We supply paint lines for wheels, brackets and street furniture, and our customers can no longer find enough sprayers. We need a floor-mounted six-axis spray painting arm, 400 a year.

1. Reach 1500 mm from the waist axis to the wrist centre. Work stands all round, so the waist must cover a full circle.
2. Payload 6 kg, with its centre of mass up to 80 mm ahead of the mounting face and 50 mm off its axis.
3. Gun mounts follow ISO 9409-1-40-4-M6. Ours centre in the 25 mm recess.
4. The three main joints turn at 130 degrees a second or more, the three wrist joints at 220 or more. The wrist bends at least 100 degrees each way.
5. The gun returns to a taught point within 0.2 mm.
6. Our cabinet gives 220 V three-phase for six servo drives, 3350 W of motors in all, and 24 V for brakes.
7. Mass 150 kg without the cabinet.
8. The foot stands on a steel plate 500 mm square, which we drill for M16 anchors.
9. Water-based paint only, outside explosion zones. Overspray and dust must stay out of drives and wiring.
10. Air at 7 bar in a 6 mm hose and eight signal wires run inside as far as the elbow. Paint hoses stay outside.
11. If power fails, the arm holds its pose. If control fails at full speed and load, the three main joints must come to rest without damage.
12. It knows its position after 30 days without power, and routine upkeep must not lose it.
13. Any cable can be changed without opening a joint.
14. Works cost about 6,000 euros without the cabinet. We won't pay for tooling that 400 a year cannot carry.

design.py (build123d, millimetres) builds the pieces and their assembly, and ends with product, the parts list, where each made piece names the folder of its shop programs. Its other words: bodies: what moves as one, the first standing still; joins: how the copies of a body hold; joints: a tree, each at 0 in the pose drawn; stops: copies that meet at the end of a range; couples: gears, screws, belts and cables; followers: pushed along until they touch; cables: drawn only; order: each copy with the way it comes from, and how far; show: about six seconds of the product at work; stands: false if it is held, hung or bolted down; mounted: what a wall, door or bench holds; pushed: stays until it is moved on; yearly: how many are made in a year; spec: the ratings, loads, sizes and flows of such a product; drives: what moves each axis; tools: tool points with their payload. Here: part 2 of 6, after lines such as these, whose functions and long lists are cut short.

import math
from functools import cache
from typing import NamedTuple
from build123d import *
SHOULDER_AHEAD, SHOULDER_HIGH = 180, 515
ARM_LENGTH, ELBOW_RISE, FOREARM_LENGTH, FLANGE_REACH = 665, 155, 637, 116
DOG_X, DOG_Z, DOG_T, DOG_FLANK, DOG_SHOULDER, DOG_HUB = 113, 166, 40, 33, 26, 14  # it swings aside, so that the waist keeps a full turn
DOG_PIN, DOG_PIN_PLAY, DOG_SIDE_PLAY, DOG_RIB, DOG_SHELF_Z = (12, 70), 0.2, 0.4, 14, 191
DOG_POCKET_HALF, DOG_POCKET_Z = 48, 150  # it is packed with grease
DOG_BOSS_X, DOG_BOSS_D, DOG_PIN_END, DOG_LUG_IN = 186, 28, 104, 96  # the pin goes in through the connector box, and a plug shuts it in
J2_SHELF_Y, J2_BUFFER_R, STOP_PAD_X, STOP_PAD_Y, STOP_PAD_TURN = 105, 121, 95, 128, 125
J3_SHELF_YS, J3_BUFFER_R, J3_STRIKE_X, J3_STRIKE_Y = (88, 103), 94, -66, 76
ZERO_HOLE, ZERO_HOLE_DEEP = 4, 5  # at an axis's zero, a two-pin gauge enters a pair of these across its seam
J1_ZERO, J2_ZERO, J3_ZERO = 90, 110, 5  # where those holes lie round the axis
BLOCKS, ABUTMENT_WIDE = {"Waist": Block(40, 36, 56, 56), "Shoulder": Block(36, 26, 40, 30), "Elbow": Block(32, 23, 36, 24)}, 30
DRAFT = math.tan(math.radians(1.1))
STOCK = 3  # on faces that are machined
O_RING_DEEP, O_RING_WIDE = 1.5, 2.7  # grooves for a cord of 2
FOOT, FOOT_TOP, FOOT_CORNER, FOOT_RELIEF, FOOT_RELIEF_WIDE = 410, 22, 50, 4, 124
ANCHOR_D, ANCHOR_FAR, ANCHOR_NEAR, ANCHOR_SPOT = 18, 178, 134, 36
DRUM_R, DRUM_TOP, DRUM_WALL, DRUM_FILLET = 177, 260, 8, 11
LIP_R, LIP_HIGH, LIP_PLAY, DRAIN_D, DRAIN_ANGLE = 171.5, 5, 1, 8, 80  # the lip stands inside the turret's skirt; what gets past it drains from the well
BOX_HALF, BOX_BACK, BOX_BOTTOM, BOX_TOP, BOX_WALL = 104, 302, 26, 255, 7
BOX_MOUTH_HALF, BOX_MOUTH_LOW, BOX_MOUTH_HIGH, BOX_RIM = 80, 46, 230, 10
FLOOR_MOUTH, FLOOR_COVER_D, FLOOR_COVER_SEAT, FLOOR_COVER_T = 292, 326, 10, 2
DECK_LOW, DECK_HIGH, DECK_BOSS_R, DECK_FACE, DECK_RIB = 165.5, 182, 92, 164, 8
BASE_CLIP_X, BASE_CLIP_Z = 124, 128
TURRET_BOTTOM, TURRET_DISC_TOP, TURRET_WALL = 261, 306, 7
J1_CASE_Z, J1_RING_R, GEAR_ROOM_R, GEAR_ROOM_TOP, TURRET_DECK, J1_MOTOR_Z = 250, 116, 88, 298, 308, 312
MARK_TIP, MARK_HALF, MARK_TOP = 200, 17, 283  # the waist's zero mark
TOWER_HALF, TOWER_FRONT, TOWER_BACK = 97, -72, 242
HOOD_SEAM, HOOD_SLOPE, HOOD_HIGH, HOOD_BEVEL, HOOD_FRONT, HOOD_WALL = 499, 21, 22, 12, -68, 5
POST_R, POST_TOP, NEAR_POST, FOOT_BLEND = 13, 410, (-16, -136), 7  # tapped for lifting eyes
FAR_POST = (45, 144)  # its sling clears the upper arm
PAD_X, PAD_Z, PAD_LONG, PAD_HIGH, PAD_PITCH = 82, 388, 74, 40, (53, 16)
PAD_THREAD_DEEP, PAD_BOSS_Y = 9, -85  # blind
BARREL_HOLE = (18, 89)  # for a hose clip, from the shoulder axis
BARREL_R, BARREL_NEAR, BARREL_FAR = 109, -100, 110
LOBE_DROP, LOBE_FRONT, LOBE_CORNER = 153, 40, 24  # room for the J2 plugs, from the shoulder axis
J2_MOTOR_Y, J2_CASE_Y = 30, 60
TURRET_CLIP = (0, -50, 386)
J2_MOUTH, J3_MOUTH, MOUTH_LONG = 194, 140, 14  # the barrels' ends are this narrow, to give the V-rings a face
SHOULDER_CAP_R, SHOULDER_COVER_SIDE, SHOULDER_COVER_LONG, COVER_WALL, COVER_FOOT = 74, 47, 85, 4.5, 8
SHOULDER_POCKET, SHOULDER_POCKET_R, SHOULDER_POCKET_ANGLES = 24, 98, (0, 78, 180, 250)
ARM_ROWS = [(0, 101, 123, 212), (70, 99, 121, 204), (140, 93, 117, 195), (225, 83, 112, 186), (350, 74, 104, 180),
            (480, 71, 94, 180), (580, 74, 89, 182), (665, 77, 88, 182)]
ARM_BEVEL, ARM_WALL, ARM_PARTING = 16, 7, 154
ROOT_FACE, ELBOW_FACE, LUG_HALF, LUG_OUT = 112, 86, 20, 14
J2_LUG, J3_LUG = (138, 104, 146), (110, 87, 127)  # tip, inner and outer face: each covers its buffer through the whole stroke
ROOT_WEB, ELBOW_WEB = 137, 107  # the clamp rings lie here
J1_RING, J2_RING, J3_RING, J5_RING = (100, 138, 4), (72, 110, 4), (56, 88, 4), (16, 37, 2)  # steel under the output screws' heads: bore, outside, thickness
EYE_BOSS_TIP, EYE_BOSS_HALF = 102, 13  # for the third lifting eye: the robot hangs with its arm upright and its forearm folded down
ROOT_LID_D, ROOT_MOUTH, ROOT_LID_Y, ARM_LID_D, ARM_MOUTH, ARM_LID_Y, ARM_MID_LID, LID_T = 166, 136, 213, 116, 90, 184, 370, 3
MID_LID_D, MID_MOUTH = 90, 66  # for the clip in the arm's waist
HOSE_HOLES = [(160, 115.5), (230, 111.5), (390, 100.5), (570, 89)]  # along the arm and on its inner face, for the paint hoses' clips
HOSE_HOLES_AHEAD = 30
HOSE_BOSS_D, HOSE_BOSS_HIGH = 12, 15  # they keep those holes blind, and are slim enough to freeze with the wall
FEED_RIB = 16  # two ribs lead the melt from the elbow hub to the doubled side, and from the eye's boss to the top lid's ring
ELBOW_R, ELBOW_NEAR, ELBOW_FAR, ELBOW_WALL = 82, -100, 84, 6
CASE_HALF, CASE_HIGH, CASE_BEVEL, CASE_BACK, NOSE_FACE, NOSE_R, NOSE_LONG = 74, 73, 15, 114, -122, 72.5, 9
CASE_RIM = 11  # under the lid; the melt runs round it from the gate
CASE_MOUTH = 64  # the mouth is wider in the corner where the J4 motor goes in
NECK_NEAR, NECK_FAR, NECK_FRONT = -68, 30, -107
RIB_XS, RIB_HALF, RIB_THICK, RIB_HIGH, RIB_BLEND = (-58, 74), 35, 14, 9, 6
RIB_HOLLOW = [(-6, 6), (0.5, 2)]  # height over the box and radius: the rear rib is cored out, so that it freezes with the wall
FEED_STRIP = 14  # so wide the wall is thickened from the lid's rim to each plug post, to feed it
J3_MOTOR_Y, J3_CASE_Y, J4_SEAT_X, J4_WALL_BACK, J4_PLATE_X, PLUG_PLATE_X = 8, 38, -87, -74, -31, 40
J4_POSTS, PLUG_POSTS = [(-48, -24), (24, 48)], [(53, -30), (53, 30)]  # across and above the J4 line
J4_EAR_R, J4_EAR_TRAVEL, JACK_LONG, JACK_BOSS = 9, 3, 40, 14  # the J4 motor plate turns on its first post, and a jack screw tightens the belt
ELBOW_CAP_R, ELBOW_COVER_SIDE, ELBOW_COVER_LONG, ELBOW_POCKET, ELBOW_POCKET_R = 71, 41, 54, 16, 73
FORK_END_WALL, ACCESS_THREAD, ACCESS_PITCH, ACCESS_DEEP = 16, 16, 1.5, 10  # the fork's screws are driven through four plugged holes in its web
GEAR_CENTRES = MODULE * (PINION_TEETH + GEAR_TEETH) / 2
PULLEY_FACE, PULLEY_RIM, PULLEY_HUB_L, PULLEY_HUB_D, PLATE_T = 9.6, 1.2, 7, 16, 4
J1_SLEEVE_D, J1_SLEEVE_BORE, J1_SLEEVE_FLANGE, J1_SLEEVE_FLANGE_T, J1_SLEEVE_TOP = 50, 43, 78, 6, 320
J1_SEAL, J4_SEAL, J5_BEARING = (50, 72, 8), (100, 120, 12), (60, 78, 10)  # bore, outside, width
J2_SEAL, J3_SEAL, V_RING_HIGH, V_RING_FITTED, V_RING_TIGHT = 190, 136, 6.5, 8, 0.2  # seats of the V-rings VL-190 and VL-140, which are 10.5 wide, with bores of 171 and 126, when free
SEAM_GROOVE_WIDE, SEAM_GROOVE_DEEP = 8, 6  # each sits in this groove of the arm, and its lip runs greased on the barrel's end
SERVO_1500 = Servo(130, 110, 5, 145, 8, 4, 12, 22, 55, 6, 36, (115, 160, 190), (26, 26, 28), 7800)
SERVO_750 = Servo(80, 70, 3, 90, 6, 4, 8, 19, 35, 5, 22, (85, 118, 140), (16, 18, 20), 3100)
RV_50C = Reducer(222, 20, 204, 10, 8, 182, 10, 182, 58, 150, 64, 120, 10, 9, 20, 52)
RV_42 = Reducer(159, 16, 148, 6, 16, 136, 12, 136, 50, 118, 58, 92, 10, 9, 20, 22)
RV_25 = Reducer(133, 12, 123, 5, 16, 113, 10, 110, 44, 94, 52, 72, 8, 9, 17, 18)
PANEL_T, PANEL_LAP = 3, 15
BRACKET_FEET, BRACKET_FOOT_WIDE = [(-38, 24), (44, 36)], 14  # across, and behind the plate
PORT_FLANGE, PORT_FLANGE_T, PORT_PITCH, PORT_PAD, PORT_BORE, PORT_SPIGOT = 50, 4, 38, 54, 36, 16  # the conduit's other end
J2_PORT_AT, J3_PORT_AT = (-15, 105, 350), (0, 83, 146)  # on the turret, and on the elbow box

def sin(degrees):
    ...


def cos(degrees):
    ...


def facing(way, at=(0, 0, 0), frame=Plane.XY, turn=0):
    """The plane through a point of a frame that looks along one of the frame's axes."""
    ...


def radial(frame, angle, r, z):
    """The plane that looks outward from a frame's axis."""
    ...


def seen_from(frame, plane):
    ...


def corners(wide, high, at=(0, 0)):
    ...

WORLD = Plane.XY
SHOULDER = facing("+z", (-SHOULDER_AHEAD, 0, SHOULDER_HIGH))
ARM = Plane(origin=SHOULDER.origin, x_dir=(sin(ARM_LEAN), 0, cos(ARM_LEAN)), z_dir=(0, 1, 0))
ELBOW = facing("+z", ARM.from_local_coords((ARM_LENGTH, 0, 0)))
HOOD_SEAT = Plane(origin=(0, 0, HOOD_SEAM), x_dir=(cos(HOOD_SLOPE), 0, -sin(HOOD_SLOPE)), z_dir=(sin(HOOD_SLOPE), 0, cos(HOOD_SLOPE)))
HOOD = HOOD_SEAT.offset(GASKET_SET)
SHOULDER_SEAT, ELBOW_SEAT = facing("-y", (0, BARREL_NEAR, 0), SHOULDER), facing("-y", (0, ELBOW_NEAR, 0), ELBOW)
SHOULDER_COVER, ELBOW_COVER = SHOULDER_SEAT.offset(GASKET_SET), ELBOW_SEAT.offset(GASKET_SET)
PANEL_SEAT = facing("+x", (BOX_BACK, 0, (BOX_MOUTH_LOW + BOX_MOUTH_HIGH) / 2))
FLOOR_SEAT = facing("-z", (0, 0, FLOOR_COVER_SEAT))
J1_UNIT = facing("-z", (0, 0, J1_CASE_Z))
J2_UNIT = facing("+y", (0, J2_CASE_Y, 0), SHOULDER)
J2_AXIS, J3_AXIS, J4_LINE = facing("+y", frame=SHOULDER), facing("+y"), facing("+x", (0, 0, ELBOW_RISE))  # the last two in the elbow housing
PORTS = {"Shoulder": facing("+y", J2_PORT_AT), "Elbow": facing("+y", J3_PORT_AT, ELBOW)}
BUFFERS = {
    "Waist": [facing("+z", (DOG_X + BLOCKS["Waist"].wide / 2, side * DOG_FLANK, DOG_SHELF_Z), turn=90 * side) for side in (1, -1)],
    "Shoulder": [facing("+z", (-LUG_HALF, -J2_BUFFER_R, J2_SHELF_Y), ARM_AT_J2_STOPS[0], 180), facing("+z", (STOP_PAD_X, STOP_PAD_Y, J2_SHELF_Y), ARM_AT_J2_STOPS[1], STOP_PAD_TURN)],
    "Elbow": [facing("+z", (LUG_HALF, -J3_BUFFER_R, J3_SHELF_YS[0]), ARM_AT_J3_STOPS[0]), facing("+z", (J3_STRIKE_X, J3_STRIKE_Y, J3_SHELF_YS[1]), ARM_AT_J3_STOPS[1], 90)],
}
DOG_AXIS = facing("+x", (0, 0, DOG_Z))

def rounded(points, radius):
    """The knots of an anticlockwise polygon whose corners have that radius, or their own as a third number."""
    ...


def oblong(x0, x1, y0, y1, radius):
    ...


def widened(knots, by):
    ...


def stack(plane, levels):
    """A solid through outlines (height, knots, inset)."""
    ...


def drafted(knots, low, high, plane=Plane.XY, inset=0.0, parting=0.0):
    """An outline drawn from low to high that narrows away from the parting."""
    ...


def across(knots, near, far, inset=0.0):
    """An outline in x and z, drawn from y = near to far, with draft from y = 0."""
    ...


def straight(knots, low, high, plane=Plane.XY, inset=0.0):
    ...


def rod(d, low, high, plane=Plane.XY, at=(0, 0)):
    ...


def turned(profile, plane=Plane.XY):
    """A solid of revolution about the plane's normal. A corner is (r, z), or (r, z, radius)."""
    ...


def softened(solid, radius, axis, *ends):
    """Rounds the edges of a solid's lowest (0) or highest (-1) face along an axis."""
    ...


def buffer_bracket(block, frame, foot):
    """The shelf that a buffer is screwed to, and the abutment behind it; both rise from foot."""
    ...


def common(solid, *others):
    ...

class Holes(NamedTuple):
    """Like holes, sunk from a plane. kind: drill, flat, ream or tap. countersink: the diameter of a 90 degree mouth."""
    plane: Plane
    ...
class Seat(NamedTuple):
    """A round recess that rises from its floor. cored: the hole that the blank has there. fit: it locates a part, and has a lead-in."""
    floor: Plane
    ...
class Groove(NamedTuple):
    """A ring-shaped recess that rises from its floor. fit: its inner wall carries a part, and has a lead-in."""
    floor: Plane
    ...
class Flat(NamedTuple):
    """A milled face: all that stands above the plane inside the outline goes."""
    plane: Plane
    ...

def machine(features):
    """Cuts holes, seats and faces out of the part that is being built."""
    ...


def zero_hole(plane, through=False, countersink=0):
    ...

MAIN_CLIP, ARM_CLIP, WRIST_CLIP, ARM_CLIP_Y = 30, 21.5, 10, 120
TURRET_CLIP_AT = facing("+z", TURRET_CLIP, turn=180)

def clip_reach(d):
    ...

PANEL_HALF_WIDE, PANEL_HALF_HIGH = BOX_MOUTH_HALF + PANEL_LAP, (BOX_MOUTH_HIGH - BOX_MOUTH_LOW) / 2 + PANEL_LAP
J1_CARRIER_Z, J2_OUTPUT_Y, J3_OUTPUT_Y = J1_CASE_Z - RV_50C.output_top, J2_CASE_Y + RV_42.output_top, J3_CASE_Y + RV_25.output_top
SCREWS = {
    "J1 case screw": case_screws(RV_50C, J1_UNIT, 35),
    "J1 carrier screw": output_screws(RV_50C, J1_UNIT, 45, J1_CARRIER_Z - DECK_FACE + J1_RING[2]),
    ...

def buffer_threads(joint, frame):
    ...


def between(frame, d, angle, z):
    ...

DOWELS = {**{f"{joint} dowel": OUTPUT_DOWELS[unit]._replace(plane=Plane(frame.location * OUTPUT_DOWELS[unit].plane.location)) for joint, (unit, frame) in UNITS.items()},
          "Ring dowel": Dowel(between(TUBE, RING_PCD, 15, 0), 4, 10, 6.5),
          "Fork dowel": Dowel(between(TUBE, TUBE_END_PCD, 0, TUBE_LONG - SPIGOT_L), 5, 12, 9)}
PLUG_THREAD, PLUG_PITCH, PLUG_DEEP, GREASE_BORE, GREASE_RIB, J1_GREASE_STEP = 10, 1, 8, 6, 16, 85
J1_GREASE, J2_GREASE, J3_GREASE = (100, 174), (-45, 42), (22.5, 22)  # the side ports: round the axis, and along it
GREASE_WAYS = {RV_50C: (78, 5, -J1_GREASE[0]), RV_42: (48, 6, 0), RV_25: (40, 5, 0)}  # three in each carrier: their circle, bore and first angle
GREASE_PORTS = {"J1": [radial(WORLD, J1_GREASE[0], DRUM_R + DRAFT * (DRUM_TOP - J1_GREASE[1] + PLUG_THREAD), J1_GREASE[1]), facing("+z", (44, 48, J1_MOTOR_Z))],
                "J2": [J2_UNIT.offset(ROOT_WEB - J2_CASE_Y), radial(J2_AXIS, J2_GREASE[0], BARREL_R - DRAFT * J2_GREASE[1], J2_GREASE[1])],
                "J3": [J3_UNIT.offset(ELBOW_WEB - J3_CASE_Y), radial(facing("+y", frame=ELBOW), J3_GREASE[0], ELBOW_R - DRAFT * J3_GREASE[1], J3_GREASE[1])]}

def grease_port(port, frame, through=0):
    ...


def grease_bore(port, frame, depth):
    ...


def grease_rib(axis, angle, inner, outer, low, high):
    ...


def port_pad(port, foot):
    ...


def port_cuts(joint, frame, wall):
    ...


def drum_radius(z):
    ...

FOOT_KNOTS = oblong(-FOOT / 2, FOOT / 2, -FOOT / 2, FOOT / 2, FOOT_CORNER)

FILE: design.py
BOX_KNOTS = rounded([(60, -BOX_HALF - 56), (142, -BOX_HALF, 22), (BOX_BACK + 5.5, -BOX_HALF, 7), (BOX_BACK + 5.5, BOX_HALF, 7), (142, BOX_HALF, 22), (60, BOX_HALF + 56)], 14)
BOX_MOUTH = oblong(-BOX_MOUTH_HALF, BOX_MOUTH_HALF, PANEL_LAP - PANEL_HALF_HIGH, PANEL_HALF_HIGH - PANEL_LAP, 12)
DOG_POCKET = oblong(DOG_X - DOG_SIDE_PLAY, DOG_X + DOG_T + DOG_SIDE_PLAY, -DOG_POCKET_HALF, DOG_POCKET_HALF, 10)


@cache
def base_body():
    """The base's outside as cast. It parts under the foot."""
    foot_r, top = drum_radius(FOOT_TOP), DRUM_TOP + LIP_HIGH + STOCK
    with BuildPart() as body:
        add(softened(drafted(FOOT_KNOTS, FOOT_RELIEF, FOOT_TOP, parting=FOOT_RELIEF), 3, Axis.Z, -1))
        near, far = FOOT_RELIEF_WIDE / 2, FOOT / 2
        pad = rounded([(near, 150), (150, near), (far, near), (far, far, FOOT_CORNER), (near, far)], 6)
        add([drafted(pad, -STOCK, FOOT_RELIEF, parting=FOOT_RELIEF, inset=0.3).rotate(Axis.Z, turn) for turn in range(0, 360, 90)])
        add(turned([(0, 10), (foot_r + 16, 10), (foot_r + 16, FOOT_TOP - 1), (foot_r, FOOT_TOP + 1, DRUM_FILLET), (drum_radius(top), top), (0, top)]))
        add(softened(drafted(BOX_KNOTS, BOX_BOTTOM, BOX_TOP, parting=BOX_BOTTOM), 5, Axis.Z, -1))
        add(common(drafted(BOX_KNOTS, FOOT_TOP - 2, BOX_BOTTOM, parting=BOX_BOTTOM), straight(FOOT_KNOTS, 0, BOX_TOP, inset=4)))
    return body.part


@cache
def base_well():
    """The open well in which the J1 reducer stands, with the dog's pocket and the buffers' brackets."""
    r, top, block = DRUM_R - DRUM_WALL - 1, DRUM_TOP + LIP_HIGH + STOCK + 1, BLOCKS["Waist"]
    with BuildPart() as well:
        add(turned([(0, J1_CARRIER_Z + STOCK + 2), (84, J1_CARRIER_Z + STOCK + 2, 2), (86, DECK_HIGH, 4), (r - 2, DECK_HIGH, 8), (r, top), (0, top)]))
        for frame in BUFFERS["Waist"]:
            add(buffer_bracket(block, frame, DECK_HIGH - 1 - DOG_SHELF_Z), mode=Mode.SUBTRACT)
            add(drafted(oblong(0, block.thick, -block.wide / 2, block.wide / 2, 2), 0, top - DOG_SHELF_Z, frame, -1.6, top - DOG_SHELF_Z))
        add(drafted(DOG_POCKET, DOG_POCKET_Z + 2, DECK_HIGH + 1, inset=2, parting=DECK_HIGH + 1))
    return well.part


@cache
def base_room():
    """The cored room under the deck and in the connector box."""
    inner = DRUM_R - DRUM_WALL
    with BuildPart() as under_deck:
        add(turned([(0, -STOCK), (FLOOR_MOUTH / 2, -STOCK), (FLOOR_MOUTH / 2, FOOT_TOP), (inner + 4, FOOT_TOP, 6), (inner + 1, DECK_LOW, 8), (DECK_BOSS_R + 2, DECK_LOW, 4),
                    (DECK_BOSS_R, DECK_FACE - STOCK), (22, DECK_FACE - STOCK), (22, J1_CARRIER_Z + STOCK + 2), (0, J1_CARRIER_Z + STOCK + 2)]))
        rib = rounded([(DECK_BOSS_R - 4, DECK_FACE), (inner + 8, DECK_LOW - 60), (inner + 8, DECK_HIGH), (DECK_BOSS_R - 4, DECK_HIGH)], 2)
        add([straight(rib, -DECK_RIB / 2, DECK_RIB / 2, Plane.XZ).rotate(Axis.Z, turn) for turn in range(45, 360, 90)], mode=Mode.SUBTRACT)
        add(straight(oblong(BASE_CLIP_X - 9, BASE_CLIP_X + 9, -clip_reach(MAIN_CLIP) - 9, 8, 6), BASE_CLIP_Z, DECK_HIGH), mode=Mode.SUBTRACT)
        add(straight(oblong(DOG_LUG_IN, DRUM_R + 20, -DOG_POCKET_HALF - BOX_WALL, DOG_POCKET_HALF + BOX_WALL, 24), DOG_POCKET_Z - BOX_WALL, DECK_HIGH), mode=Mode.SUBTRACT)
        add(grease_rib(WORLD, J1_GREASE[0], DECK_BOSS_R - 4, DRUM_R, DECK_FACE + 1, DECK_HIGH), mode=Mode.SUBTRACT)
    with BuildPart() as room:
        add(softened(drafted(oblong(100, BOX_BACK - BOX_RIM, BOX_WALL - BOX_HALF, BOX_HALF - BOX_WALL, 6), BOX_BOTTOM + BOX_WALL + 2, BOX_TOP - BOX_WALL, parting=BOX_BOTTOM), 4, Axis.Z, 0, -1))
        add(turned([(0, 0), (drum_radius(0), 0), (DRUM_R, DRUM_TOP), (0, DRUM_TOP)]), mode=Mode.SUBTRACT)
        add(rod(DOG_BOSS_D, DRUM_R - 2, DOG_BOSS_X, DOG_AXIS), mode=Mode.SUBTRACT)
        add(straight(oblong(-72, 72, 38, DOG_POCKET_Z - BOX_WALL, 16), 145, 200, Plane.YZ))
        add(straight(BOX_MOUTH, -BOX_RIM - 5, 10, PANEL_SEAT))
        add(under_deck.part)
    return room.part


ANCHOR_SPOTS = corners(2 * ANCHOR_FAR, 2 * ANCHOR_NEAR) + corners(2 * ANCHOR_NEAR, 2 * ANCHOR_FAR)
BASE_CUTS = {
    "feet": Flat(facing("-z"), oblong(-220, 220, -220, 220, 5)),
    "floor cover recess": Seat(FLOOR_SEAT, FLOOR_COVER_D + 2, FLOOR_COVER_SEAT, FLOOR_MOUTH),
    "deck underside": Seat(facing("-z", (0, 0, DECK_FACE)), 2 * DECK_BOSS_R + 4, STOCK + 1, 44),
    "sleeve bore": Seat(facing("-z", (0, 0, J1_CARRIER_Z + 1)), J1_SLEEVE_D, J1_CARRIER_Z + 1 - DECK_FACE - O_RING_DEEP, 44, True),
    "O-ring recess": Seat(facing("-z", (0, 0, DECK_FACE + O_RING_DEEP)), J1_SLEEVE_D + 2 * O_RING_WIDE, O_RING_DEEP, 44),
    "carrier screw holes": SCREWS["J1 carrier screw"].clear(WORLD),
    "sleeve threads": SCREWS["J1 sleeve screw"].tapped(WORLD),
    "floor cover threads": SCREWS["Floor cover screw"].tapped(WORLD, FOOT_TOP - FLOOR_COVER_SEAT),
    "earth thread": SCREWS["Earth screw"].tapped(WORLD),
    "clip thread": SCREWS["Base clip screw"].tapped(WORLD),
    "anchor holes": Holes(facing("-z"), ANCHOR_SPOTS, ANCHOR_D, FOOT_TOP),
    "lip": Flat(facing("+z", (0, 0, DRUM_TOP + LIP_HIGH)), [(0, 0, DRUM_R + 2)]),
    "rim": Groove(facing("+z", (0, 0, DRUM_TOP)), 2 * LIP_R, 2 * DRUM_R + 4, LIP_HIGH),
    "carrier recess": Seat(facing("+z", (0, 0, J1_CARRIER_Z)), RV_50C.output, STOCK + 2, 44, True),
    "anchor spot faces": Holes(facing("+z", (0, 0, FOOT_TOP + 1)), ANCHOR_SPOTS, ANCHOR_SPOT, 2.6, "flat", False),
    "connector face": Flat(PANEL_SEAT, oblong(-120, 120, -130, 130, 5)),
    "connector plate threads": SCREWS["Connector plate screw"].tapped(WORLD, BOX_RIM + 5),
    "dowel hole": DOWELS["J1 dowel"].slipped(WORLD),
    "dog pocket": Flat(Plane.XY.offset(DOG_POCKET_Z), DOG_POCKET, DECK_HIGH + 1 - DOG_POCKET_Z),
    "dog plug thread": Holes(DOG_AXIS.offset(DOG_BOSS_X), [(0, 0)], ACCESS_THREAD, ACCESS_DEEP + 3, "tap", False, ACCESS_PITCH),
    "dog pin hole": Holes(DOG_AXIS.offset(DOG_BOSS_X), [(0, 0)], DOG_PIN[0], DOG_BOSS_X - DOG_PIN_END, "ream", False),
    **buffer_threads("Waist", WORLD),
    "drain": Holes(radial(WORLD, DRAIN_ANGLE, drum_radius(DECK_HIGH), DECK_HIGH + DRAIN_D / 2 - 0.5), [(0, 0)], DRAIN_D, 24, through=False),
    "grease port": grease_port(GREASE_PORTS["J1"][0], WORLD),
    "grease step": grease_bore(GREASE_PORTS["J1"][0], WORLD, J1_GREASE_STEP)._replace(d=PLUG_THREAD - PLUG_PITCH),
    "grease bore": grease_bore(GREASE_PORTS["J1"][0].offset(-J1_GREASE_STEP), WORLD, drum_radius(J1_GREASE[1]) - J1_GREASE_STEP - GREASE_WAYS[RV_50C][0] / 2 + 4),
    "grease riser": grease_bore(between(WORLD, GREASE_WAYS[RV_50C][0], J1_GREASE[0], J1_CARRIER_Z), WORLD, J1_CARRIER_Z - J1_GREASE[1] - 1)._replace(d=GREASE_WAYS[RV_50C][1]),
    "zero hole": zero_hole(radial(WORLD, J1_ZERO, drum_radius(DRUM_TOP - 12), DRUM_TOP - 10)),
}


def make_base():
    with BuildPart() as base:
        add(base_body())
        add([base_well(), base_room()], mode=Mode.SUBTRACT)
        machine(BASE_CUTS.values())
    return base.part


# ================================================================ turret
def teardrop(r, drop, corner, at=(0, 0)):
    """The shoulder's outline: a circle with a lobe below its rear half."""
    x, z = at
    return [(x, z, r), (x + (r + 30.2) * cos(256), z + (r + 30.2) * sin(256), -30), (x + LOBE_FRONT + 12, z - drop + corner, corner), (x + r - corner, z - drop + corner, corner)]


def tower_plan(front, back=TOWER_BACK):
    return [(front + 14, 14 - TOWER_HALF, 14), (back - TOWER_HALF, 0, TOWER_HALF), (front + 14, TOWER_HALF - 14, 14)]


AT_SHOULDER = (-SHOULDER_AHEAD, SHOULDER_HIGH)
J2_FLANGE_SEAT = RV_42.flange + 3
BARREL_KNOTS = teardrop(BARREL_R, LOBE_DROP, LOBE_CORNER, AT_SHOULDER)
HOOD_KNOTS = tower_plan(HOOD_FRONT, TOWER_BACK / cos(HOOD_SLOPE) - 1)
HOOD_MOUTH = [(-42, -50, 16), (-26, -64, 16), (HOOD_KNOTS[1][0], 0, 80), (-26, 64, 16), (-42, 50, 16)]
DECK_PAD = [(0, 0, 44), (56, 0, 62), (GEAR_CENTRES, 0, 56), (56, 0, 62)]  # under the J1 motor, the seal and the grease plug
PAD_KNOTS = oblong(PAD_X - PAD_LONG / 2, PAD_X + PAD_LONG / 2, PAD_Z - PAD_HIGH / 2, PAD_Z + PAD_HIGH / 2, 5)


def under_hood(height):
    """What lies under the hood's seat, raised by height."""
    seam = lambda x: HOOD_SEAM + height / cos(HOOD_SLOPE) - x * sin(HOOD_SLOPE) / cos(HOOD_SLOPE)
    return rounded([(-100, 280), (260, 280), (260, seam(260)), (-100, seam(-100))], 5)


def pedestal(inset, top):
    """The neck that flares from the disc to the barrel, between the tower's sides."""
    foot = [(0, TURRET_DECK), (158 - inset, TURRET_DECK, 3)] if inset else [(0, 300), (168, 300), (168, 305), (157, 309, 5)]
    cone = turned([*foot, (163 - inset, 365 + inset / 2, 60), (top - 208 - inset * 1.4, top), (0, top)])
    return common(cone, straight(oblong(-260, -40, inset - TOWER_HALF + 0.5, TOWER_HALF - inset - 0.5, 3), 290, 440))


def post_plan(x, y):
    return [(x, 0, POST_R + 3), (x, y, POST_R)]


def foot_blends():
    """The fillets with which tower, pedestal and posts stand on the disc."""
    top = TURRET_DISC_TOP + FOOT_BLEND + 1
    with BuildPart() as blends:
        add([straight(plan, 300, top) for plan in (tower_plan(-DRUM_R), post_plan(*NEAR_POST), post_plan(*FAR_POST))])
        add(rod(4 * DRUM_R, 300, TURRET_DISC_TOP))
        fillet([edge for wire in blends.faces().sort_by(SortBy.AREA)[-2].inner_wires() for edge in wire.edges()], FOOT_BLEND)
        add(straight([(9, 0, DRUM_R - 14), (*FAR_POST, POST_R + FOOT_BLEND + 1)], 302, top), mode=Mode.INTERSECT)
    return blends.part


@cache
def turret_body():
    """The turret's outside as cast. It parts at y = 0."""
    bottom, wall_foot = TURRET_BOTTOM - STOCK, TOWER_HALF - TURRET_WALL - J2_SHELF_Y
    with BuildPart() as body:
        add(turned([(0, J1_CASE_Z - STOCK - 2), (J1_RING_R, J1_CASE_Z - STOCK), (J1_RING_R, bottom - 1), (DRUM_R, bottom + 1), (DRUM_R, TURRET_DISC_TOP, 4), (0, TURRET_DISC_TOP + 5)]))
        add(across(oblong(-MARK_TIP, -DRUM_R + 6, bottom, MARK_TOP, 3), -MARK_HALF, MARK_HALF))
        overhang = turned([(0, 296), (DRUM_R - 8, 296), (216, 326, 30), (TOWER_BACK + 6, 396), (TOWER_BACK + 6, 560), (0, 560)])
        add(common(straight(tower_plan(TOWER_FRONT - 20), 296, 560), across(under_hood(STOCK + 2), -100, 100), overhang))
        add(pedestal(0, 426))
        add(across([(*AT_SHOULDER, BARREL_R - 0.3)], -10, BARREL_FAR + STOCK))
        add(across(BARREL_KNOTS, BARREL_NEAR - STOCK, TOWER_HALF + 1))
        for x, y in (NEAR_POST, FAR_POST):
            add(common(straight(post_plan(x, y), 300, POST_TOP + 8), across(oblong(x - 40, x + 40, 290, POST_TOP + 4, 3), -160, 160)))
        add(foot_blends())
        for frame in BUFFERS["Shoulder"]:
            add(buffer_bracket(BLOCKS["Shoulder"], frame, wall_foot))
        add(drafted(oblong(BLOCKS["Shoulder"].thick + 10, 124, -5, 5, 3), wall_foot, 20, BUFFERS["Shoulder"][1], parting=wall_foot))  # a rib leads the blow down to the disc
        add(port_pad(PORTS["Shoulder"], TOWER_HALF - 2 - J2_PORT_AT[1]))
        add(across(PAD_KNOTS, BARREL_NEAR - STOCK, -80, -2))
    return body.part

@cache
def turret_room():
    """The cored rooms of tower, pedestal and barrel."""
    wall, inner_half = TURRET_WALL, TOWER_HALF - TURRET_WALL
    with BuildPart() as motor_room:
        add(across(BARREL_KNOTS, BARREL_NEAR - STOCK, J2_MOTOR_Y - 8, wall))
        add(turned([(0, 0), (BARREL_R - wall - 1.5, 0), (BARREL_R - wall - 1.5, J2_MOTOR_Y + 10, 4), (86, J2_MOTOR_Y + 10, 4), (84, J2_MOTOR_Y - STOCK), (0, J2_MOTOR_Y - STOCK)], J2_AXIS))
        for angle in SHOULDER_POCKET_ANGLES:
            add(straight(oblong(SHOULDER_POCKET_R - 9, BARREL_R + 12, -9, 9, 8), -20, STOCK, facing("+z", frame=SHOULDER_SEAT, turn=angle)), mode=Mode.SUBTRACT)
        add(grease_rib(J2_AXIS, J2_GREASE[0], 80, BARREL_R, J2_GREASE[1] - GREASE_RIB / 2, J2_CASE_Y), mode=Mode.SUBTRACT)
    with BuildPart() as ring_room:
        r = BARREL_R - wall - 2
        add(turned([(0, 0), (52, 0), (52, J2_CASE_Y - 10), (65, J2_CASE_Y - 10), (65, J2_CASE_Y + STOCK), (80, J2_CASE_Y + STOCK), (82, J2_CASE_Y - 8, 3), (r, J2_CASE_Y - 8, 4),
                    (r, BARREL_FAR - MOUTH_LONG - 8), (J2_MOUTH / 2, BARREL_FAR - MOUTH_LONG), (J2_MOUTH / 2, BARREL_FAR + STOCK), (0, BARREL_FAR + STOCK)], J2_AXIS))
        add(rod(HOSE_BOSS_D, BARREL_R - 19, BARREL_R, SHOULDER, BARREL_HOLE), mode=Mode.SUBTRACT)
    with BuildPart() as room:
        overhang = turned([(0, TURRET_DECK), (DRUM_R - 4, TURRET_DECK), (210, 331, 24), (TOWER_BACK - 2, 397), (TOWER_BACK - 2, 560), (0, 560)])
        add(common(straight(tower_plan(TOWER_FRONT - 6), TURRET_DECK, 560, inset=wall), straight(under_hood(-11), -100, 100, Plane.XZ), overhang))
        add(pedestal(wall, 398))
        add(straight(oblong(-150, -50, 385, 470, 6), 1 - inner_half, inner_half - 1, Plane.XZ))
        add(rod(2 * BARREL_R - 2, J2_MOTOR_Y - 8, BARREL_FAR, J2_AXIS), mode=Mode.SUBTRACT)
        add(straight(HOOD_MOUTH, -20, 10, HOOD_SEAT))
        add(straight(DECK_PAD, 300, J1_MOTOR_Z + STOCK), mode=Mode.SUBTRACT)
        clip_boss = facing("+z", (0, 0, -TURRET_CLIP[2]), TURRET_CLIP_AT)
        add(straight(oblong(clip_reach(MAIN_CLIP) - 6, clip_reach(MAIN_CLIP) + 14, -7, 7, 6), 300, TURRET_CLIP[2], clip_boss), mode=Mode.SUBTRACT)
        for x in (PAD_X - PAD_PITCH[0] / 2, PAD_X + PAD_PITCH[0] / 2):
            add(straight([(x, PAD_Z - PAD_PITCH[1] / 2, 7), (x, PAD_Z + PAD_PITCH[1] / 2, 7)], -PAD_BOSS_Y, TOWER_HALF, Plane.XZ), mode=Mode.SUBTRACT)
        add([motor_room.part, ring_room.part])
        for x, behind in BRACKET_FEET:
            add(straight(oblong(x - 6.5, x + 6.5, -TOWER_HALF, 6 - behind, 6), -16, 0, SCREWS["Bracket screw"].seat.offset(-PANEL_T)), mode=Mode.SUBTRACT)
        add(rod(PORT_BORE - 2 * STOCK, -20, STOCK, PORTS["Shoulder"]))
    return room.part


@cache
def gear_room():
    """The cored underside of the turret: the room for the J1 gears and the ring round it."""
    low = J1_CASE_Z - STOCK - 4
    with BuildPart() as room:
        add(turned([(J1_RING_R, low), (DRUM_R - DRUM_WALL, low), (DRUM_R - DRUM_WALL, GEAR_ROOM_TOP, 5), (J1_RING_R, GEAR_ROOM_TOP, 5)]))
        add(rod(68, J1_CASE_Z + 7, 310, at=(GEAR_CENTRES, 0)), mode=Mode.SUBTRACT)
        add(straight(oblong(-DRUM_R, 4 - J1_RING_R, -DOG_RIB / 2, DOG_RIB / 2, 2), J1_CASE_Z + 7, 310), mode=Mode.SUBTRACT)  # it meets the dog
        add(turned([(0, low), (GEAR_ROOM_R, low), (GEAR_ROOM_R, GEAR_ROOM_TOP, 4), (0, GEAR_ROOM_TOP)]))
        add(rod(56, J1_CASE_Z + 14, J1_MOTOR_Z + STOCK + 1, at=(GEAR_CENTRES, 0)))
        add(rod(J1_SEAL[0] + 8, 290, J1_MOTOR_Z + STOCK + 1))
    return room.part


TURRET_CUTS = {
    "skirt": Flat(facing("-z", (0, 0, TURRET_BOTTOM)), [(0, 0, MARK_TIP + 5)]),
    "lip groove": Groove(facing("-z", (0, 0, DRUM_TOP + LIP_HIGH + LIP_PLAY)), 2 * (LIP_R + LIP_PLAY - 8), 2 * (LIP_R + LIP_PLAY), LIP_HIGH),
    "J1 flange seat": Seat(J1_UNIT, 2 * J1_RING_R + 4, 8, 2 * GEAR_ROOM_R),
    "J1 pilot": Seat(J1_UNIT.offset(-RV_50C.pilot_long - 1), RV_50C.pilot, RV_50C.pilot_long + 1, 2 * GEAR_ROOM_R, True),
    "J1 case threads": SCREWS["J1 case screw"].tapped(WORLD),
    "deck": Flat(facing("+z", (0, 0, J1_MOTOR_Z)), widened(DECK_PAD, 2), STOCK + 1),
    "seal seat": Seat(facing("+z", (0, 0, J1_MOTOR_Z - J1_SEAL[2] - 0.5)), J1_SEAL[1], J1_SEAL[2] + 0.5, J1_SEAL[0] + 8, True),
    "J1 motor pilot": Seat(facing("+z", (GEAR_CENTRES, 0, J1_MOTOR_Z - 5)), SERVO_750.pilot, 5, 56, True),
    "J1 motor threads": SCREWS["J1 motor screw"].tapped(WORLD),
    "J1 grease port": grease_port(GREASE_PORTS["J1"][1], WORLD, J1_MOTOR_Z - GEAR_ROOM_TOP),
    "clip thread": SCREWS["Turret clip screw"].tapped(WORLD),
    "bracket threads": SCREWS["Bracket screw"].tapped(WORLD),
    "post spot faces": Holes(Plane.XY.offset(POST_TOP + 5), [NEAR_POST, FAR_POST], 30, 5, "flat", False),
    "eye bolt threads": Holes(Plane.XY.offset(POST_TOP), [NEAR_POST, FAR_POST], 10, 20, "tap", False),
    "hose clip thread": Holes(facing("+z", (*BARREL_HOLE, BARREL_R), SHOULDER), [(0, 0)], 6, 12, "tap", False),
    "hood seat": Flat(HOOD_SEAT, oblong(HOOD_FRONT - 2, 275, -110, 110, 1)),
    "hood threads": SCREWS["Hood screw"].tapped(WORLD, 14),
    "cover seat": Flat(SHOULDER_SEAT, widened(teardrop(BARREL_R, LOBE_DROP, LOBE_CORNER), 4)),
    "pad": Flat(facing("-y", (0, BARREL_NEAR, 0)), widened(PAD_KNOTS, 3)),
    "J2 motor seat": Seat(facing("-y", (0, J2_MOTOR_Y, 0), SHOULDER), 174, STOCK + 1, 104),
    "J2 motor pilot": Seat(facing("-y", (0, J2_CASE_Y - RV_42.pilot_long, 0), SHOULDER), SERVO_1500.pilot, J2_CASE_Y - RV_42.pilot_long - J2_MOTOR_Y, 104, True),
    "J2 motor threads": SCREWS["J2 motor screw"].tapped(WORLD),
    "cover threads": SCREWS["Shoulder cover screw"].tapped(WORLD),
    "pad threads": Holes(facing("-y", (PAD_X, BARREL_NEAR, PAD_Z)), corners(*PAD_PITCH), 6, PAD_THREAD_DEEP, "tap", False),
    "barrel end": Flat(J2_AXIS.offset(BARREL_FAR), [(0, 0, BARREL_R + 2)]),
    "J2 flange seat": Seat(J2_UNIT, J2_FLANGE_SEAT, STOCK + 1, 130),
    "J2 pilot": Seat(J2_UNIT.offset(-RV_42.pilot_long - 1), RV_42.pilot, RV_42.pilot_long + 1, 104, True),
    "J2 case threads": SCREWS["J2 case screw"].tapped(WORLD),
    **port_cuts("Shoulder", WORLD, J2_PORT_AT[1] - TOWER_HALF + TURRET_WALL + 1),
    **buffer_threads("Shoulder", WORLD),
    "J2 grease port": grease_port(GREASE_PORTS["J2"][1], WORLD),
    "J2 grease bore": grease_bore(GREASE_PORTS["J2"][1], WORLD, BARREL_R - SERVO_1500.pilot / 2 + 2),
    "J1 zero hole": zero_hole(radial(WORLD, J1_ZERO, DRUM_R, DRUM_TOP + 12), countersink=ZERO_HOLE + 1),
    "J2 zero hole": zero_hole(radial(J2_AXIS, J2_ZERO, BARREL_R - 2, BARREL_FAR - 7), countersink=ZERO_HOLE + 1.5),
}


def make_turret():
    with BuildPart() as turret:
        add(turret_body())
        add([turret_room(), gear_room()], mode=Mode.SUBTRACT)
        with BuildPart(mode=Mode.SUBTRACT):  # the skirt is faced round the ring that holds the reducer
            add(TURRET_CUTS["skirt"].solids())
            add(rod(2 * J1_RING_R + 1, 200, 300), mode=Mode.SUBTRACT)
        machine(cut for name, cut in TURRET_CUTS.items() if name != "skirt")
    return turret.part


# ================================================================ hood and motor covers
def cover(body, room, cuts):
    with BuildPart() as piece:
        add(body)
        add(room, mode=Mode.SUBTRACT)
        machine(cuts.values())
    return piece.part


@cache
def hood_shell():
    """The hood's outside as cast, and its cored hollow."""
    return (softened(stack(Plane.XY, [(-STOCK, HOOD_KNOTS, 0), (2, HOOD_KNOTS, 0.2), (HOOD_HIGH, HOOD_KNOTS, HOOD_BEVEL)]), 1.5, Axis.Z, -1),
            softened(stack(Plane.XY, [(-STOCK, HOOD_MOUTH, 0), (HOOD_HIGH - HOOD_WALL, HOOD_MOUTH, 3)]), 4, Axis.Z, -1))


HOOD_CUTS = {
    "rim": Flat(facing("-z"), oblong(-80, 275, -110, 110, 5)),
    "screw holes": SCREWS["Hood screw"].clear(HOOD),
    "screw seats": SCREWS["Hood screw"].sunk(HOOD, HOOD_HIGH - 5),
}


def make_hood():
    return cover(*hood_shell(), HOOD_CUTS)


def motor_cover(rim, cap, side, long, pocket, pocket_r, angles):
    """A cup with a bevelled cap, and pockets in its side for the screws: its outside as cast, and its cored hollow."""
    with BuildPart() as room:
        add(stack(Plane.XY, [(-STOCK, rim, COVER_WALL + 1.5), (side - 2, rim, COVER_WALL + 2.5), (long - COVER_WALL, cap, 2.5)]))
        for angle in angles:
            add(drafted(oblong(pocket_r - 10 - COVER_WALL, pocket_r + 40, -pocket / 2 - COVER_WALL, pocket / 2 + COVER_WALL, 10), -STOCK, long, facing("+z", turn=angle), -2, long), mode=Mode.SUBTRACT)
    with BuildPart() as body:
        add(softened(stack(Plane.XY, [(-STOCK, rim, 2), (side, rim, 3), (long, cap, 0)]), 3, Axis.Z, -1))
        for angle in angles:
            add(drafted(oblong(pocket_r - 9, pocket_r + 40, -pocket / 2, pocket / 2, 7), COVER_FOOT + 2, long + 1, facing("+z", turn=angle), -1.5, long + 1), mode=Mode.SUBTRACT)
    return body.part, room.part


@cache
def shoulder_cover_shell():
    cap = [(0, 0, SHOULDER_CAP_R), (-4, -104, -29), (LOBE_FRONT + 12, -115, 10), (SHOULDER_CAP_R - 6, -115, 10)]
    return motor_cover(teardrop(BARREL_R, LOBE_DROP, LOBE_CORNER), cap, SHOULDER_COVER_SIDE, SHOULDER_COVER_LONG, SHOULDER_POCKET, SHOULDER_POCKET_R, SHOULDER_POCKET_ANGLES)


@cache
def elbow_cover_shell():
    return motor_cover([(0, 0, ELBOW_R)], [(0, 0, ELBOW_CAP_R)], ELBOW_COVER_SIDE, ELBOW_COVER_LONG, ELBOW_POCKET, ELBOW_POCKET_R, (0, 90, 180, 270))


def cover_cuts(screws, frame):
    return {"rim": Flat(facing("-z"), oblong(-170, 170, -170, 170, 5)), "screw holes": screws.clear(frame), "screw seats": screws.sunk(frame, STOCK)}


SHOULDER_COVER_CUTS = cover_cuts(SCREWS["Shoulder cover screw"], SHOULDER_COVER)
ELBOW_COVER_CUTS = cover_cuts(SCREWS["Elbow cover screw"], ELBOW_COVER)


def make_shoulder_cover():
    return cover(*shoulder_cover_shell(), SHOULDER_COVER_CUTS)


def make_elbow_cover():
    return cover(*elbow_cover_shell(), ELBOW_COVER_CUTS)


# ================================================================ upper arm: x along it, z along the shoulder axis
def arm_half_section(half, inner, outer, wall):
    """Half of the beam's bevelled section, from the inner face round to the outer: across, and along z."""
    bevel, half, inner, outer = ARM_BEVEL - 0.6 * wall, half - wall, inner + wall, outer - wall
    low, high = half - DRAFT * (ARM_PARTING - inner - bevel), half - DRAFT * (outer - bevel - ARM_PARTING)
    return [(low - bevel, inner), (low, inner + bevel), (half, ARM_PARTING), (high, outer - bevel), (high - bevel, outer)]


def arm_beam(wall):
    sections = []
    for x, *row in ARM_ROWS:
        side = arm_half_section(*row, wall)
        sections.append(Wire.make_polygon([(x, y, z) for y, z in side] + [(x, -y, z) for y, z in side[::-1]]))
    with BuildPart() as beam:
        add(Solid.make_loft(sections))
        for (x, *row), turn in ((ARM_ROWS[0], 1), (ARM_ROWS[-1], -1)):
            side = arm_half_section(*row, wall)
            end = Face(Wire.make_polygon([(x, 0, side[0][1]), *((x, turn * y, z) for y, z in side), (x, 0, side[-1][1])]))
            revolve(end, Axis((x, 0, 0), (0, 0, 1)), 180)
    return beam.part


ARM_ENDS = [(0, BARREL_R - 1, ROOT_FACE), (ARM_LENGTH, ELBOW_R, ELBOW_FACE)]
ARM_MOUTHS = [(0, ROOT_LID_D, ROOT_MOUTH, ROOT_LID_Y), (ARM_MID_LID, MID_LID_D, MID_MOUTH, ARM_LID_Y), (ARM_LENGTH, ARM_LID_D, ARM_MOUTH, ARM_LID_Y)]
ARM_LUGS = [(oblong(x - LUG_HALF, x + LUG_HALF, -tip, 10 - r, 2), face + 1, top) for (x, r, face), (tip, _, top) in zip(ARM_ENDS, (J2_LUG, J3_LUG))]  # for leaning forward, and for folding down
STOP_PAD_FACE = [(STOP_PAD_X + along * sin(STOP_PAD_TURN), STOP_PAD_Y - along * cos(STOP_PAD_TURN)) for along in (21, -14)]
STOP_PAD = rounded([(STOP_PAD_FACE[1][0], 82), (STOP_PAD_FACE[0][0], 82), *STOP_PAD_FACE], 1.5)  # for leaning back


@cache
def arm_body():
    """The arm's outside as cast. It parts along its sides."""
    with BuildPart() as body:
        add(arm_beam(0))
        for x, r, face in ARM_ENDS:
            hub = [(0, face - STOCK), (r - DRAFT * (ARM_PARTING - face + STOCK), face - STOCK), (r, ARM_PARTING), (r - 0.1, ARM_PARTING + 3, 4), (r - 14, ARM_PARTING + 10), (0, ARM_PARTING + 10)]
            add(turned(hub, facing("+z", (x, 0, 0))))
        add([drafted(*lug, parting=ARM_PARTING) for lug in ARM_LUGS])
        add(drafted(oblong(-LUG_HALF, LUG_HALF, -J2_LUG[0], -BARREL_R, 2), J2_LUG[1], ROOT_FACE + 1, parting=ARM_PARTING))  # it reaches over the seam
        add(drafted(STOP_PAD, J2_LUG[1], ARM_PARTING, parting=ARM_PARTING))
        add(drafted(oblong(ARM_LENGTH + ELBOW_R - 14, ARM_LENGTH + EYE_BOSS_TIP, -EYE_BOSS_HALF, EYE_BOSS_HALF, 3), ARM_PARTING - EYE_BOSS_HALF + 1, ARM_PARTING + EYE_BOSS_HALF - 1, parting=ARM_PARTING))
        for x, d, _, seat in ARM_MOUTHS:
            add(drafted([(x, 0, d / 2 + 1.5)], seat - 16, seat + STOCK, parting=ARM_PARTING))
    return body.part


@cache
def arm_room():
    with BuildPart() as room:
        add(arm_beam(ARM_WALL))
        add(turned([(0, ELBOW_WEB - 4), (ELBOW_R - ARM_WALL, ELBOW_WEB - 4), (ELBOW_R - ARM_WALL, ARM_PARTING - 4), (ELBOW_R - 16, ARM_PARTING + 6), (0, ARM_PARTING + 6)], facing("+z", (ARM_LENGTH, 0, 0))))
        for x, r, web in ((0, 66, ROOT_WEB), (ARM_LENGTH, 50, ELBOW_WEB)):
            add(turned([(0, 80), (r + 6, 80), (r + 6, web - 8), (r, web + 2, 3), (0, web + 2)], facing("+z", (x, 0, 0))), mode=Mode.SUBTRACT)
        add(straight(oblong(ARM_MID_LID - 7, ARM_MID_LID + 7, -7, clip_reach(ARM_CLIP) + 8, 6), 100, ARM_CLIP_Y), mode=Mode.SUBTRACT)
        for x, side in ((STOP_PAD_X + 5, ARM_ROWS[1][1] - 2), (ARM_LENGTH + J3_STRIKE_X, J3_STRIKE_Y)):  # the side is doubled where it meets a buffer
            add(straight(oblong(x - 19, x + 19, side - 2 * ARM_WALL, side + 5, 4), ELBOW_FACE, ARM_PARTING), mode=Mode.SUBTRACT)
        add(straight([(ARM_LENGTH - 38, 38, FEED_RIB / 2), (ARM_LENGTH + J3_STRIKE_X, J3_STRIKE_Y - ARM_WALL, FEED_RIB / 2)], ELBOW_FACE, ELBOW_WEB + 11), mode=Mode.SUBTRACT)
        add(straight(oblong(ARM_LENGTH + ARM_LID_D / 2 - 4, ARM_LENGTH + ELBOW_R, -FEED_RIB / 2, FEED_RIB / 2, 3), ARM_PARTING - 6, ARM_LID_Y), mode=Mode.SUBTRACT)
        add([rod(HOSE_BOSS_D, z - 4, z + HOSE_BOSS_HIGH, at=(x, -HOSE_HOLES_AHEAD)) for x, z in HOSE_HOLES], mode=Mode.SUBTRACT)
        for x, d, mouth, seat in ARM_MOUTHS:
            add(rod(d + 6, seat - 13, seat, at=(x, 0)), mode=Mode.SUBTRACT)
            add(rod(mouth, seat - 24, seat + STOCK, at=(x, 0)))
    return room.part


ARM_CUTS = {
    "root face": Flat(facing("-z", (0, 0, ROOT_FACE)), [(0, 0, BARREL_R + 1)]),
    "elbow face": Flat(facing("-z", (ARM_LENGTH, 0, ELBOW_FACE)), [(0, 0, ELBOW_R + 1)]),
    "J2 recess": Seat(facing("-z", (0, 0, J2_OUTPUT_Y)), RV_42.output, J2_OUTPUT_Y - ROOT_FACE, 0, True),
    "J3 recess": Seat(facing("-z", (ARM_LENGTH, 0, J3_OUTPUT_Y)), RV_25.output, J3_OUTPUT_Y - ELBOW_FACE, 0, True),
    **{f"seam groove {k + 1}": Groove(facing("-z", (x, 0, face + SEAM_GROOVE_DEEP)), d, d + 2 * SEAM_GROOVE_WIDE, SEAM_GROOVE_DEEP, True) for k, ((x, _, face), d) in enumerate(zip(ARM_ENDS, (J2_SEAL, J3_SEAL)))},
    "root screw seat": Seat(facing("+z", (0, 0, ROOT_WEB)), J2_RING[1] + 1, STOCK),
    "elbow screw seat": Seat(facing("+z", (ARM_LENGTH, 0, ELBOW_WEB)), J3_RING[1] + 1, STOCK),
    "J2 screw holes": SCREWS["J2 output screw"].clear(ARM),
    "J3 screw holes": SCREWS["J3 output screw"].clear(ARM),
    "J2 dowel hole": DOWELS["J2 dowel"].slipped(ARM),
    "J3 dowel hole": DOWELS["J3 dowel"].slipped(ARM),
    "J2 grease port": grease_port(GREASE_PORTS["J2"][0], ARM, ROOT_WEB - J2_OUTPUT_Y),
    "J3 grease port": grease_port(GREASE_PORTS["J3"][0], ARM, ELBOW_WEB - J3_OUTPUT_Y),
    **{f"lid seat {k + 1}": Flat(facing("+z", (x, 0, seat)), [(0, 0, d / 2 + 3)]) for k, (x, d, _, seat) in enumerate(ARM_MOUTHS)},
    **{f"{lid.lower()} lid threads": SCREWS[f"{lid} lid screw"].tapped(ARM) for lid in ("Root", "Middle", "Top")},
    "clip thread": SCREWS["Arm clip screw"].tapped(ARM),
    "earth thread": SCREWS["Arm earth screw"].tapped(ARM),
    "eye bolt thread": Holes(facing("+x", (ARM_LENGTH + EYE_BOSS_TIP, 0, ARM_PARTING)), [(0, 0)], 10, 18, "tap", False, countersink=11),
    **{f"zero hole {k + 1}": zero_hole(radial(facing("+z", (x, 0, 0)), 90 + angle, r - 0.5, face + 11)) for k, ((x, r, face), angle) in enumerate(zip(ARM_ENDS, (J2_ZERO, J3_ZERO)))},
    **{f"hose clip thread {k + 1}": Holes(facing("-z", (x, -HOSE_HOLES_AHEAD, z)), [(0, 0)], 5, 10, "tap", False, countersink=6.5) for k, (x, z) in enumerate(HOSE_HOLES)},
}


def make_upper_arm():
    with BuildPart() as arm:
        add(arm_body())
        add(arm_room(), mode=Mode.SUBTRACT)
        machine(ARM_CUTS.values())
    return arm.part


# ================================================================ elbow housing
def case_section(half, high, bevel, radius):
    """The elbow box seen along the forearm: bevelled corners, top and bottom crowned for draft."""
    edge = high - DRAFT * (half - bevel)
    upper = [(half, edge - bevel), (half - bevel, edge), (0, high, 200), (bevel - half, edge), (-half, edge - bevel)]
    return rounded(upper + [(-y, -z, *r) for y, z, *r in upper], radius)


CASE_KNOTS = case_section(CASE_HALF, CASE_HIGH, CASE_BEVEL, 9)
CASE_RIM_KNOTS = case_section(CASE_HALF - CASE_RIM, CASE_HIGH - CASE_RIM, CASE_BEVEL, 5)
CASE_MOUTH_KNOTS = CASE_RIM_KNOTS[:2] + case_section(CASE_MOUTH, CASE_MOUTH - 0.5, 6, 5)[2:5] + CASE_RIM_KNOTS[5:]
CASE_FLOOR = ELBOW_RISE - CASE_HIGH
ELBOW_LUG, ELBOW_LUG_Y = oblong(-ELBOW_R - LUG_OUT, -ELBOW_R + 10, -LUG_HALF, LUG_HALF, 3), 52  # it faces the arm's lug when the forearm stands square


@cache
def elbow_body():
    """The elbow's outside as cast. It parts at y = 0."""
    front, back, top = NOSE_FACE - STOCK, CASE_BACK + STOCK, ELBOW_RISE + CASE_HIGH
    envelope = turned([(0, front - 2), (NOSE_R, front), (NOSE_R, NOSE_FACE + NOSE_LONG, 3), (80, NOSE_FACE + NOSE_LONG + 4), (96, J4_WALL_BACK), (104, J4_WALL_BACK + 20), (104, back), (0, back + 2.5)], J4_LINE)
    neck = rounded([(NECK_FRONT, CASE_FLOOR + 14), (-ELBOW_R + 3, -8), (ELBOW_R - 1, -8), (ELBOW_R + 4, CASE_FLOOR + 14)], 3)
    narrow = rounded([(NECK_FRONT + 11, CASE_FLOOR + 14), (-ELBOW_R + 14, -8), (ELBOW_R - 3, -8), (ELBOW_R + 2, CASE_FLOOR + 14)], 3)
    with BuildPart() as body:
        add(common(straight(CASE_KNOTS, front - 5, back + 5, J4_LINE), envelope))
        add(across([(0, 0, ELBOW_R)], ELBOW_NEAR - STOCK, ELBOW_FAR + STOCK))
        add(stack(Plane.XZ, [(-NECK_FAR, narrow, 0.6), (14 - NECK_FAR, neck, 0.3), (0, neck, 0), (-NECK_NEAR - 16, neck, 1), (-NECK_NEAR, narrow, 1.3)]))
        add(across(oblong(44, ELBOW_R + 3.5, 8, CASE_FLOOR + 26, 6), -2, ELBOW_FAR - 1))  # a hollow strut under the buffers
        add(across(oblong(-38, 50, 62, CASE_FLOOR + 12, 3), 0, CASE_HALF - 10))  # web between barrel and box
        add(across(ELBOW_LUG, ELBOW_LUG_Y, ELBOW_FAR - 1, -1))
        for x in RIB_XS:
            half, crest = RIB_THICK / 2, top + RIB_HIGH - 3
            flank = [(half + RIB_BLEND + 3, top - 4, 3), (half + RIB_BLEND + 0.1, top + RIB_BLEND - 0.3, -RIB_BLEND), (half - 3, crest, 3)]
            add(across([(x + u, z, r) for u, z, r in flank] + [(x - u, z, r) for u, z, r in flank[::-1]], -RIB_HALF, RIB_HALF))
        for frame, shelf in zip(BUFFERS["Elbow"], J3_SHELF_YS):
            add(buffer_bracket(BLOCKS["Elbow"], seen_from(ELBOW, frame), -shelf))
        add(across(oblong(62, 84, CASE_FLOOR - 4, CASE_FLOOR + 28, 4), 0, J3_SHELF_YS[1] - 1))  # a web joins the two brackets
        add(port_pad(seen_from(ELBOW, PORTS["Elbow"]), CASE_HALF - 2 - J3_PORT_AT[1]))
        add(across(rounded([(NOSE_FACE + 14, top - 6), (RIB_XS[0], top - 6), (RIB_XS[0], top + 5), (NOSE_FACE + 14, top + 1)], 2), -6, 6))
    return body.part


@cache
def elbow_room():
    wall, bore = ELBOW_WALL, ELBOW_R - ELBOW_WALL
    with BuildPart() as box_room:
        add(straight(CASE_KNOTS, J4_WALL_BACK, CASE_BACK - 10, J4_LINE, wall))
        add(straight(CASE_MOUTH_KNOTS, CASE_BACK - 12, CASE_BACK + 8, J4_LINE))
        add(turned([(0, NOSE_FACE - 8), (57, NOSE_FACE - 8), (57, J4_SEAT_X - STOCK), (42, J4_SEAT_X - STOCK), (42, 0), (0, 0)], J4_LINE))
        add(straight([(RIB_XS[1], ELBOW_RISE + CASE_HIGH + z, r) for z, r in RIB_HOLLOW], wall - RIB_HALF, RIB_HALF - wall, Plane.XZ))
        for (y, z), (wall_y, wall_z) in zip(J4_POSTS, ((-72, -24), (24, 72))):
            add(straight([(y, z, 7), (wall_y, wall_z, 4)], J4_WALL_BACK - 2, J4_PLATE_X + STOCK, J4_LINE), mode=Mode.SUBTRACT)
        for y, z in PLUG_POSTS:
            add(straight([(y, z, 6), (72, z, 6)], PLUG_PLATE_X - 14, PLUG_PLATE_X + STOCK, J4_LINE), mode=Mode.SUBTRACT)
            add(straight(oblong(CASE_HALF - CASE_RIM, CASE_HALF, z - FEED_STRIP / 2, z + FEED_STRIP / 2, 2), PLUG_PLATE_X, CASE_BACK, J4_LINE), mode=Mode.SUBTRACT)
        add(rod(JACK_BOSS, CASE_HALF - JACK_BOSS, CASE_HALF, J3_AXIS, (J4_PLATE_X + PLATE_T / 2, -ELBOW_RISE - J4_POSTS[1][1])), mode=Mode.SUBTRACT)
    with BuildPart() as motor_room:
        add(turned([(0, ELBOW_NEAR - STOCK), (bore - 2, ELBOW_NEAR - STOCK), (bore, J3_MOTOR_Y + 14, 4), (58, J3_MOTOR_Y + 14, 4), (56, J3_MOTOR_Y - STOCK), (0, J3_MOTOR_Y - STOCK)], J3_AXIS))
        for angle in range(0, 360, 90):
            add(straight(oblong(ELBOW_POCKET_R - 8, ELBOW_R + 10, -8, 8, 7), ELBOW_NEAR - STOCK, ELBOW_NEAR + 18, facing("+y", turn=angle)), mode=Mode.SUBTRACT)
        add(grease_rib(J3_AXIS, J3_GREASE[0], 50, ELBOW_R, J3_GREASE[1] - GREASE_RIB / 2, J3_CASE_Y), mode=Mode.SUBTRACT)
    with BuildPart() as room:
        neck = rounded([(-72, 30), (72, 30), (ELBOW_R - 5, CASE_FLOOR + 13), (J4_WALL_BACK + 4, CASE_FLOOR + 13), (J4_WALL_BACK + 4, CASE_FLOOR - 4), (NECK_FRONT + 21, CASE_FLOOR - 4)], 4)
        add(straight(neck, wall - NECK_FAR + 2, -NECK_NEAR - wall - 1, Plane.XZ))
        add(rod(114, J3_MOTOR_Y - STOCK, NECK_FAR, J3_AXIS), mode=Mode.SUBTRACT)
        add([box_room.part, motor_room.part])
        add(turned([(0, 0), (32, 0), (32, J3_CASE_Y - 8), (53.5, J3_CASE_Y - 8), (53.5, J3_CASE_Y + STOCK), (bore - 2, J3_CASE_Y + STOCK, 3), (bore - 2, ELBOW_FAR - MOUTH_LONG - 10),
                    (J3_MOUTH / 2 - 2, ELBOW_FAR - MOUTH_LONG), (J3_MOUTH / 2 - 2, ELBOW_FAR + STOCK), (0, ELBOW_FAR + STOCK)], J3_AXIS))
        add(straight(rounded([(51, 65), (ELBOW_R - 4, 40), (ELBOW_R - 4, CASE_FLOOR + 19), (51, CASE_FLOOR + 19)], 4), wall + 1 - CASE_HALF, -NECK_FAR / 2, Plane.XZ))
        add(rod(PORT_BORE - 2 * STOCK, -20, STOCK, seen_from(ELBOW, PORTS["Elbow"])))
    return room.part
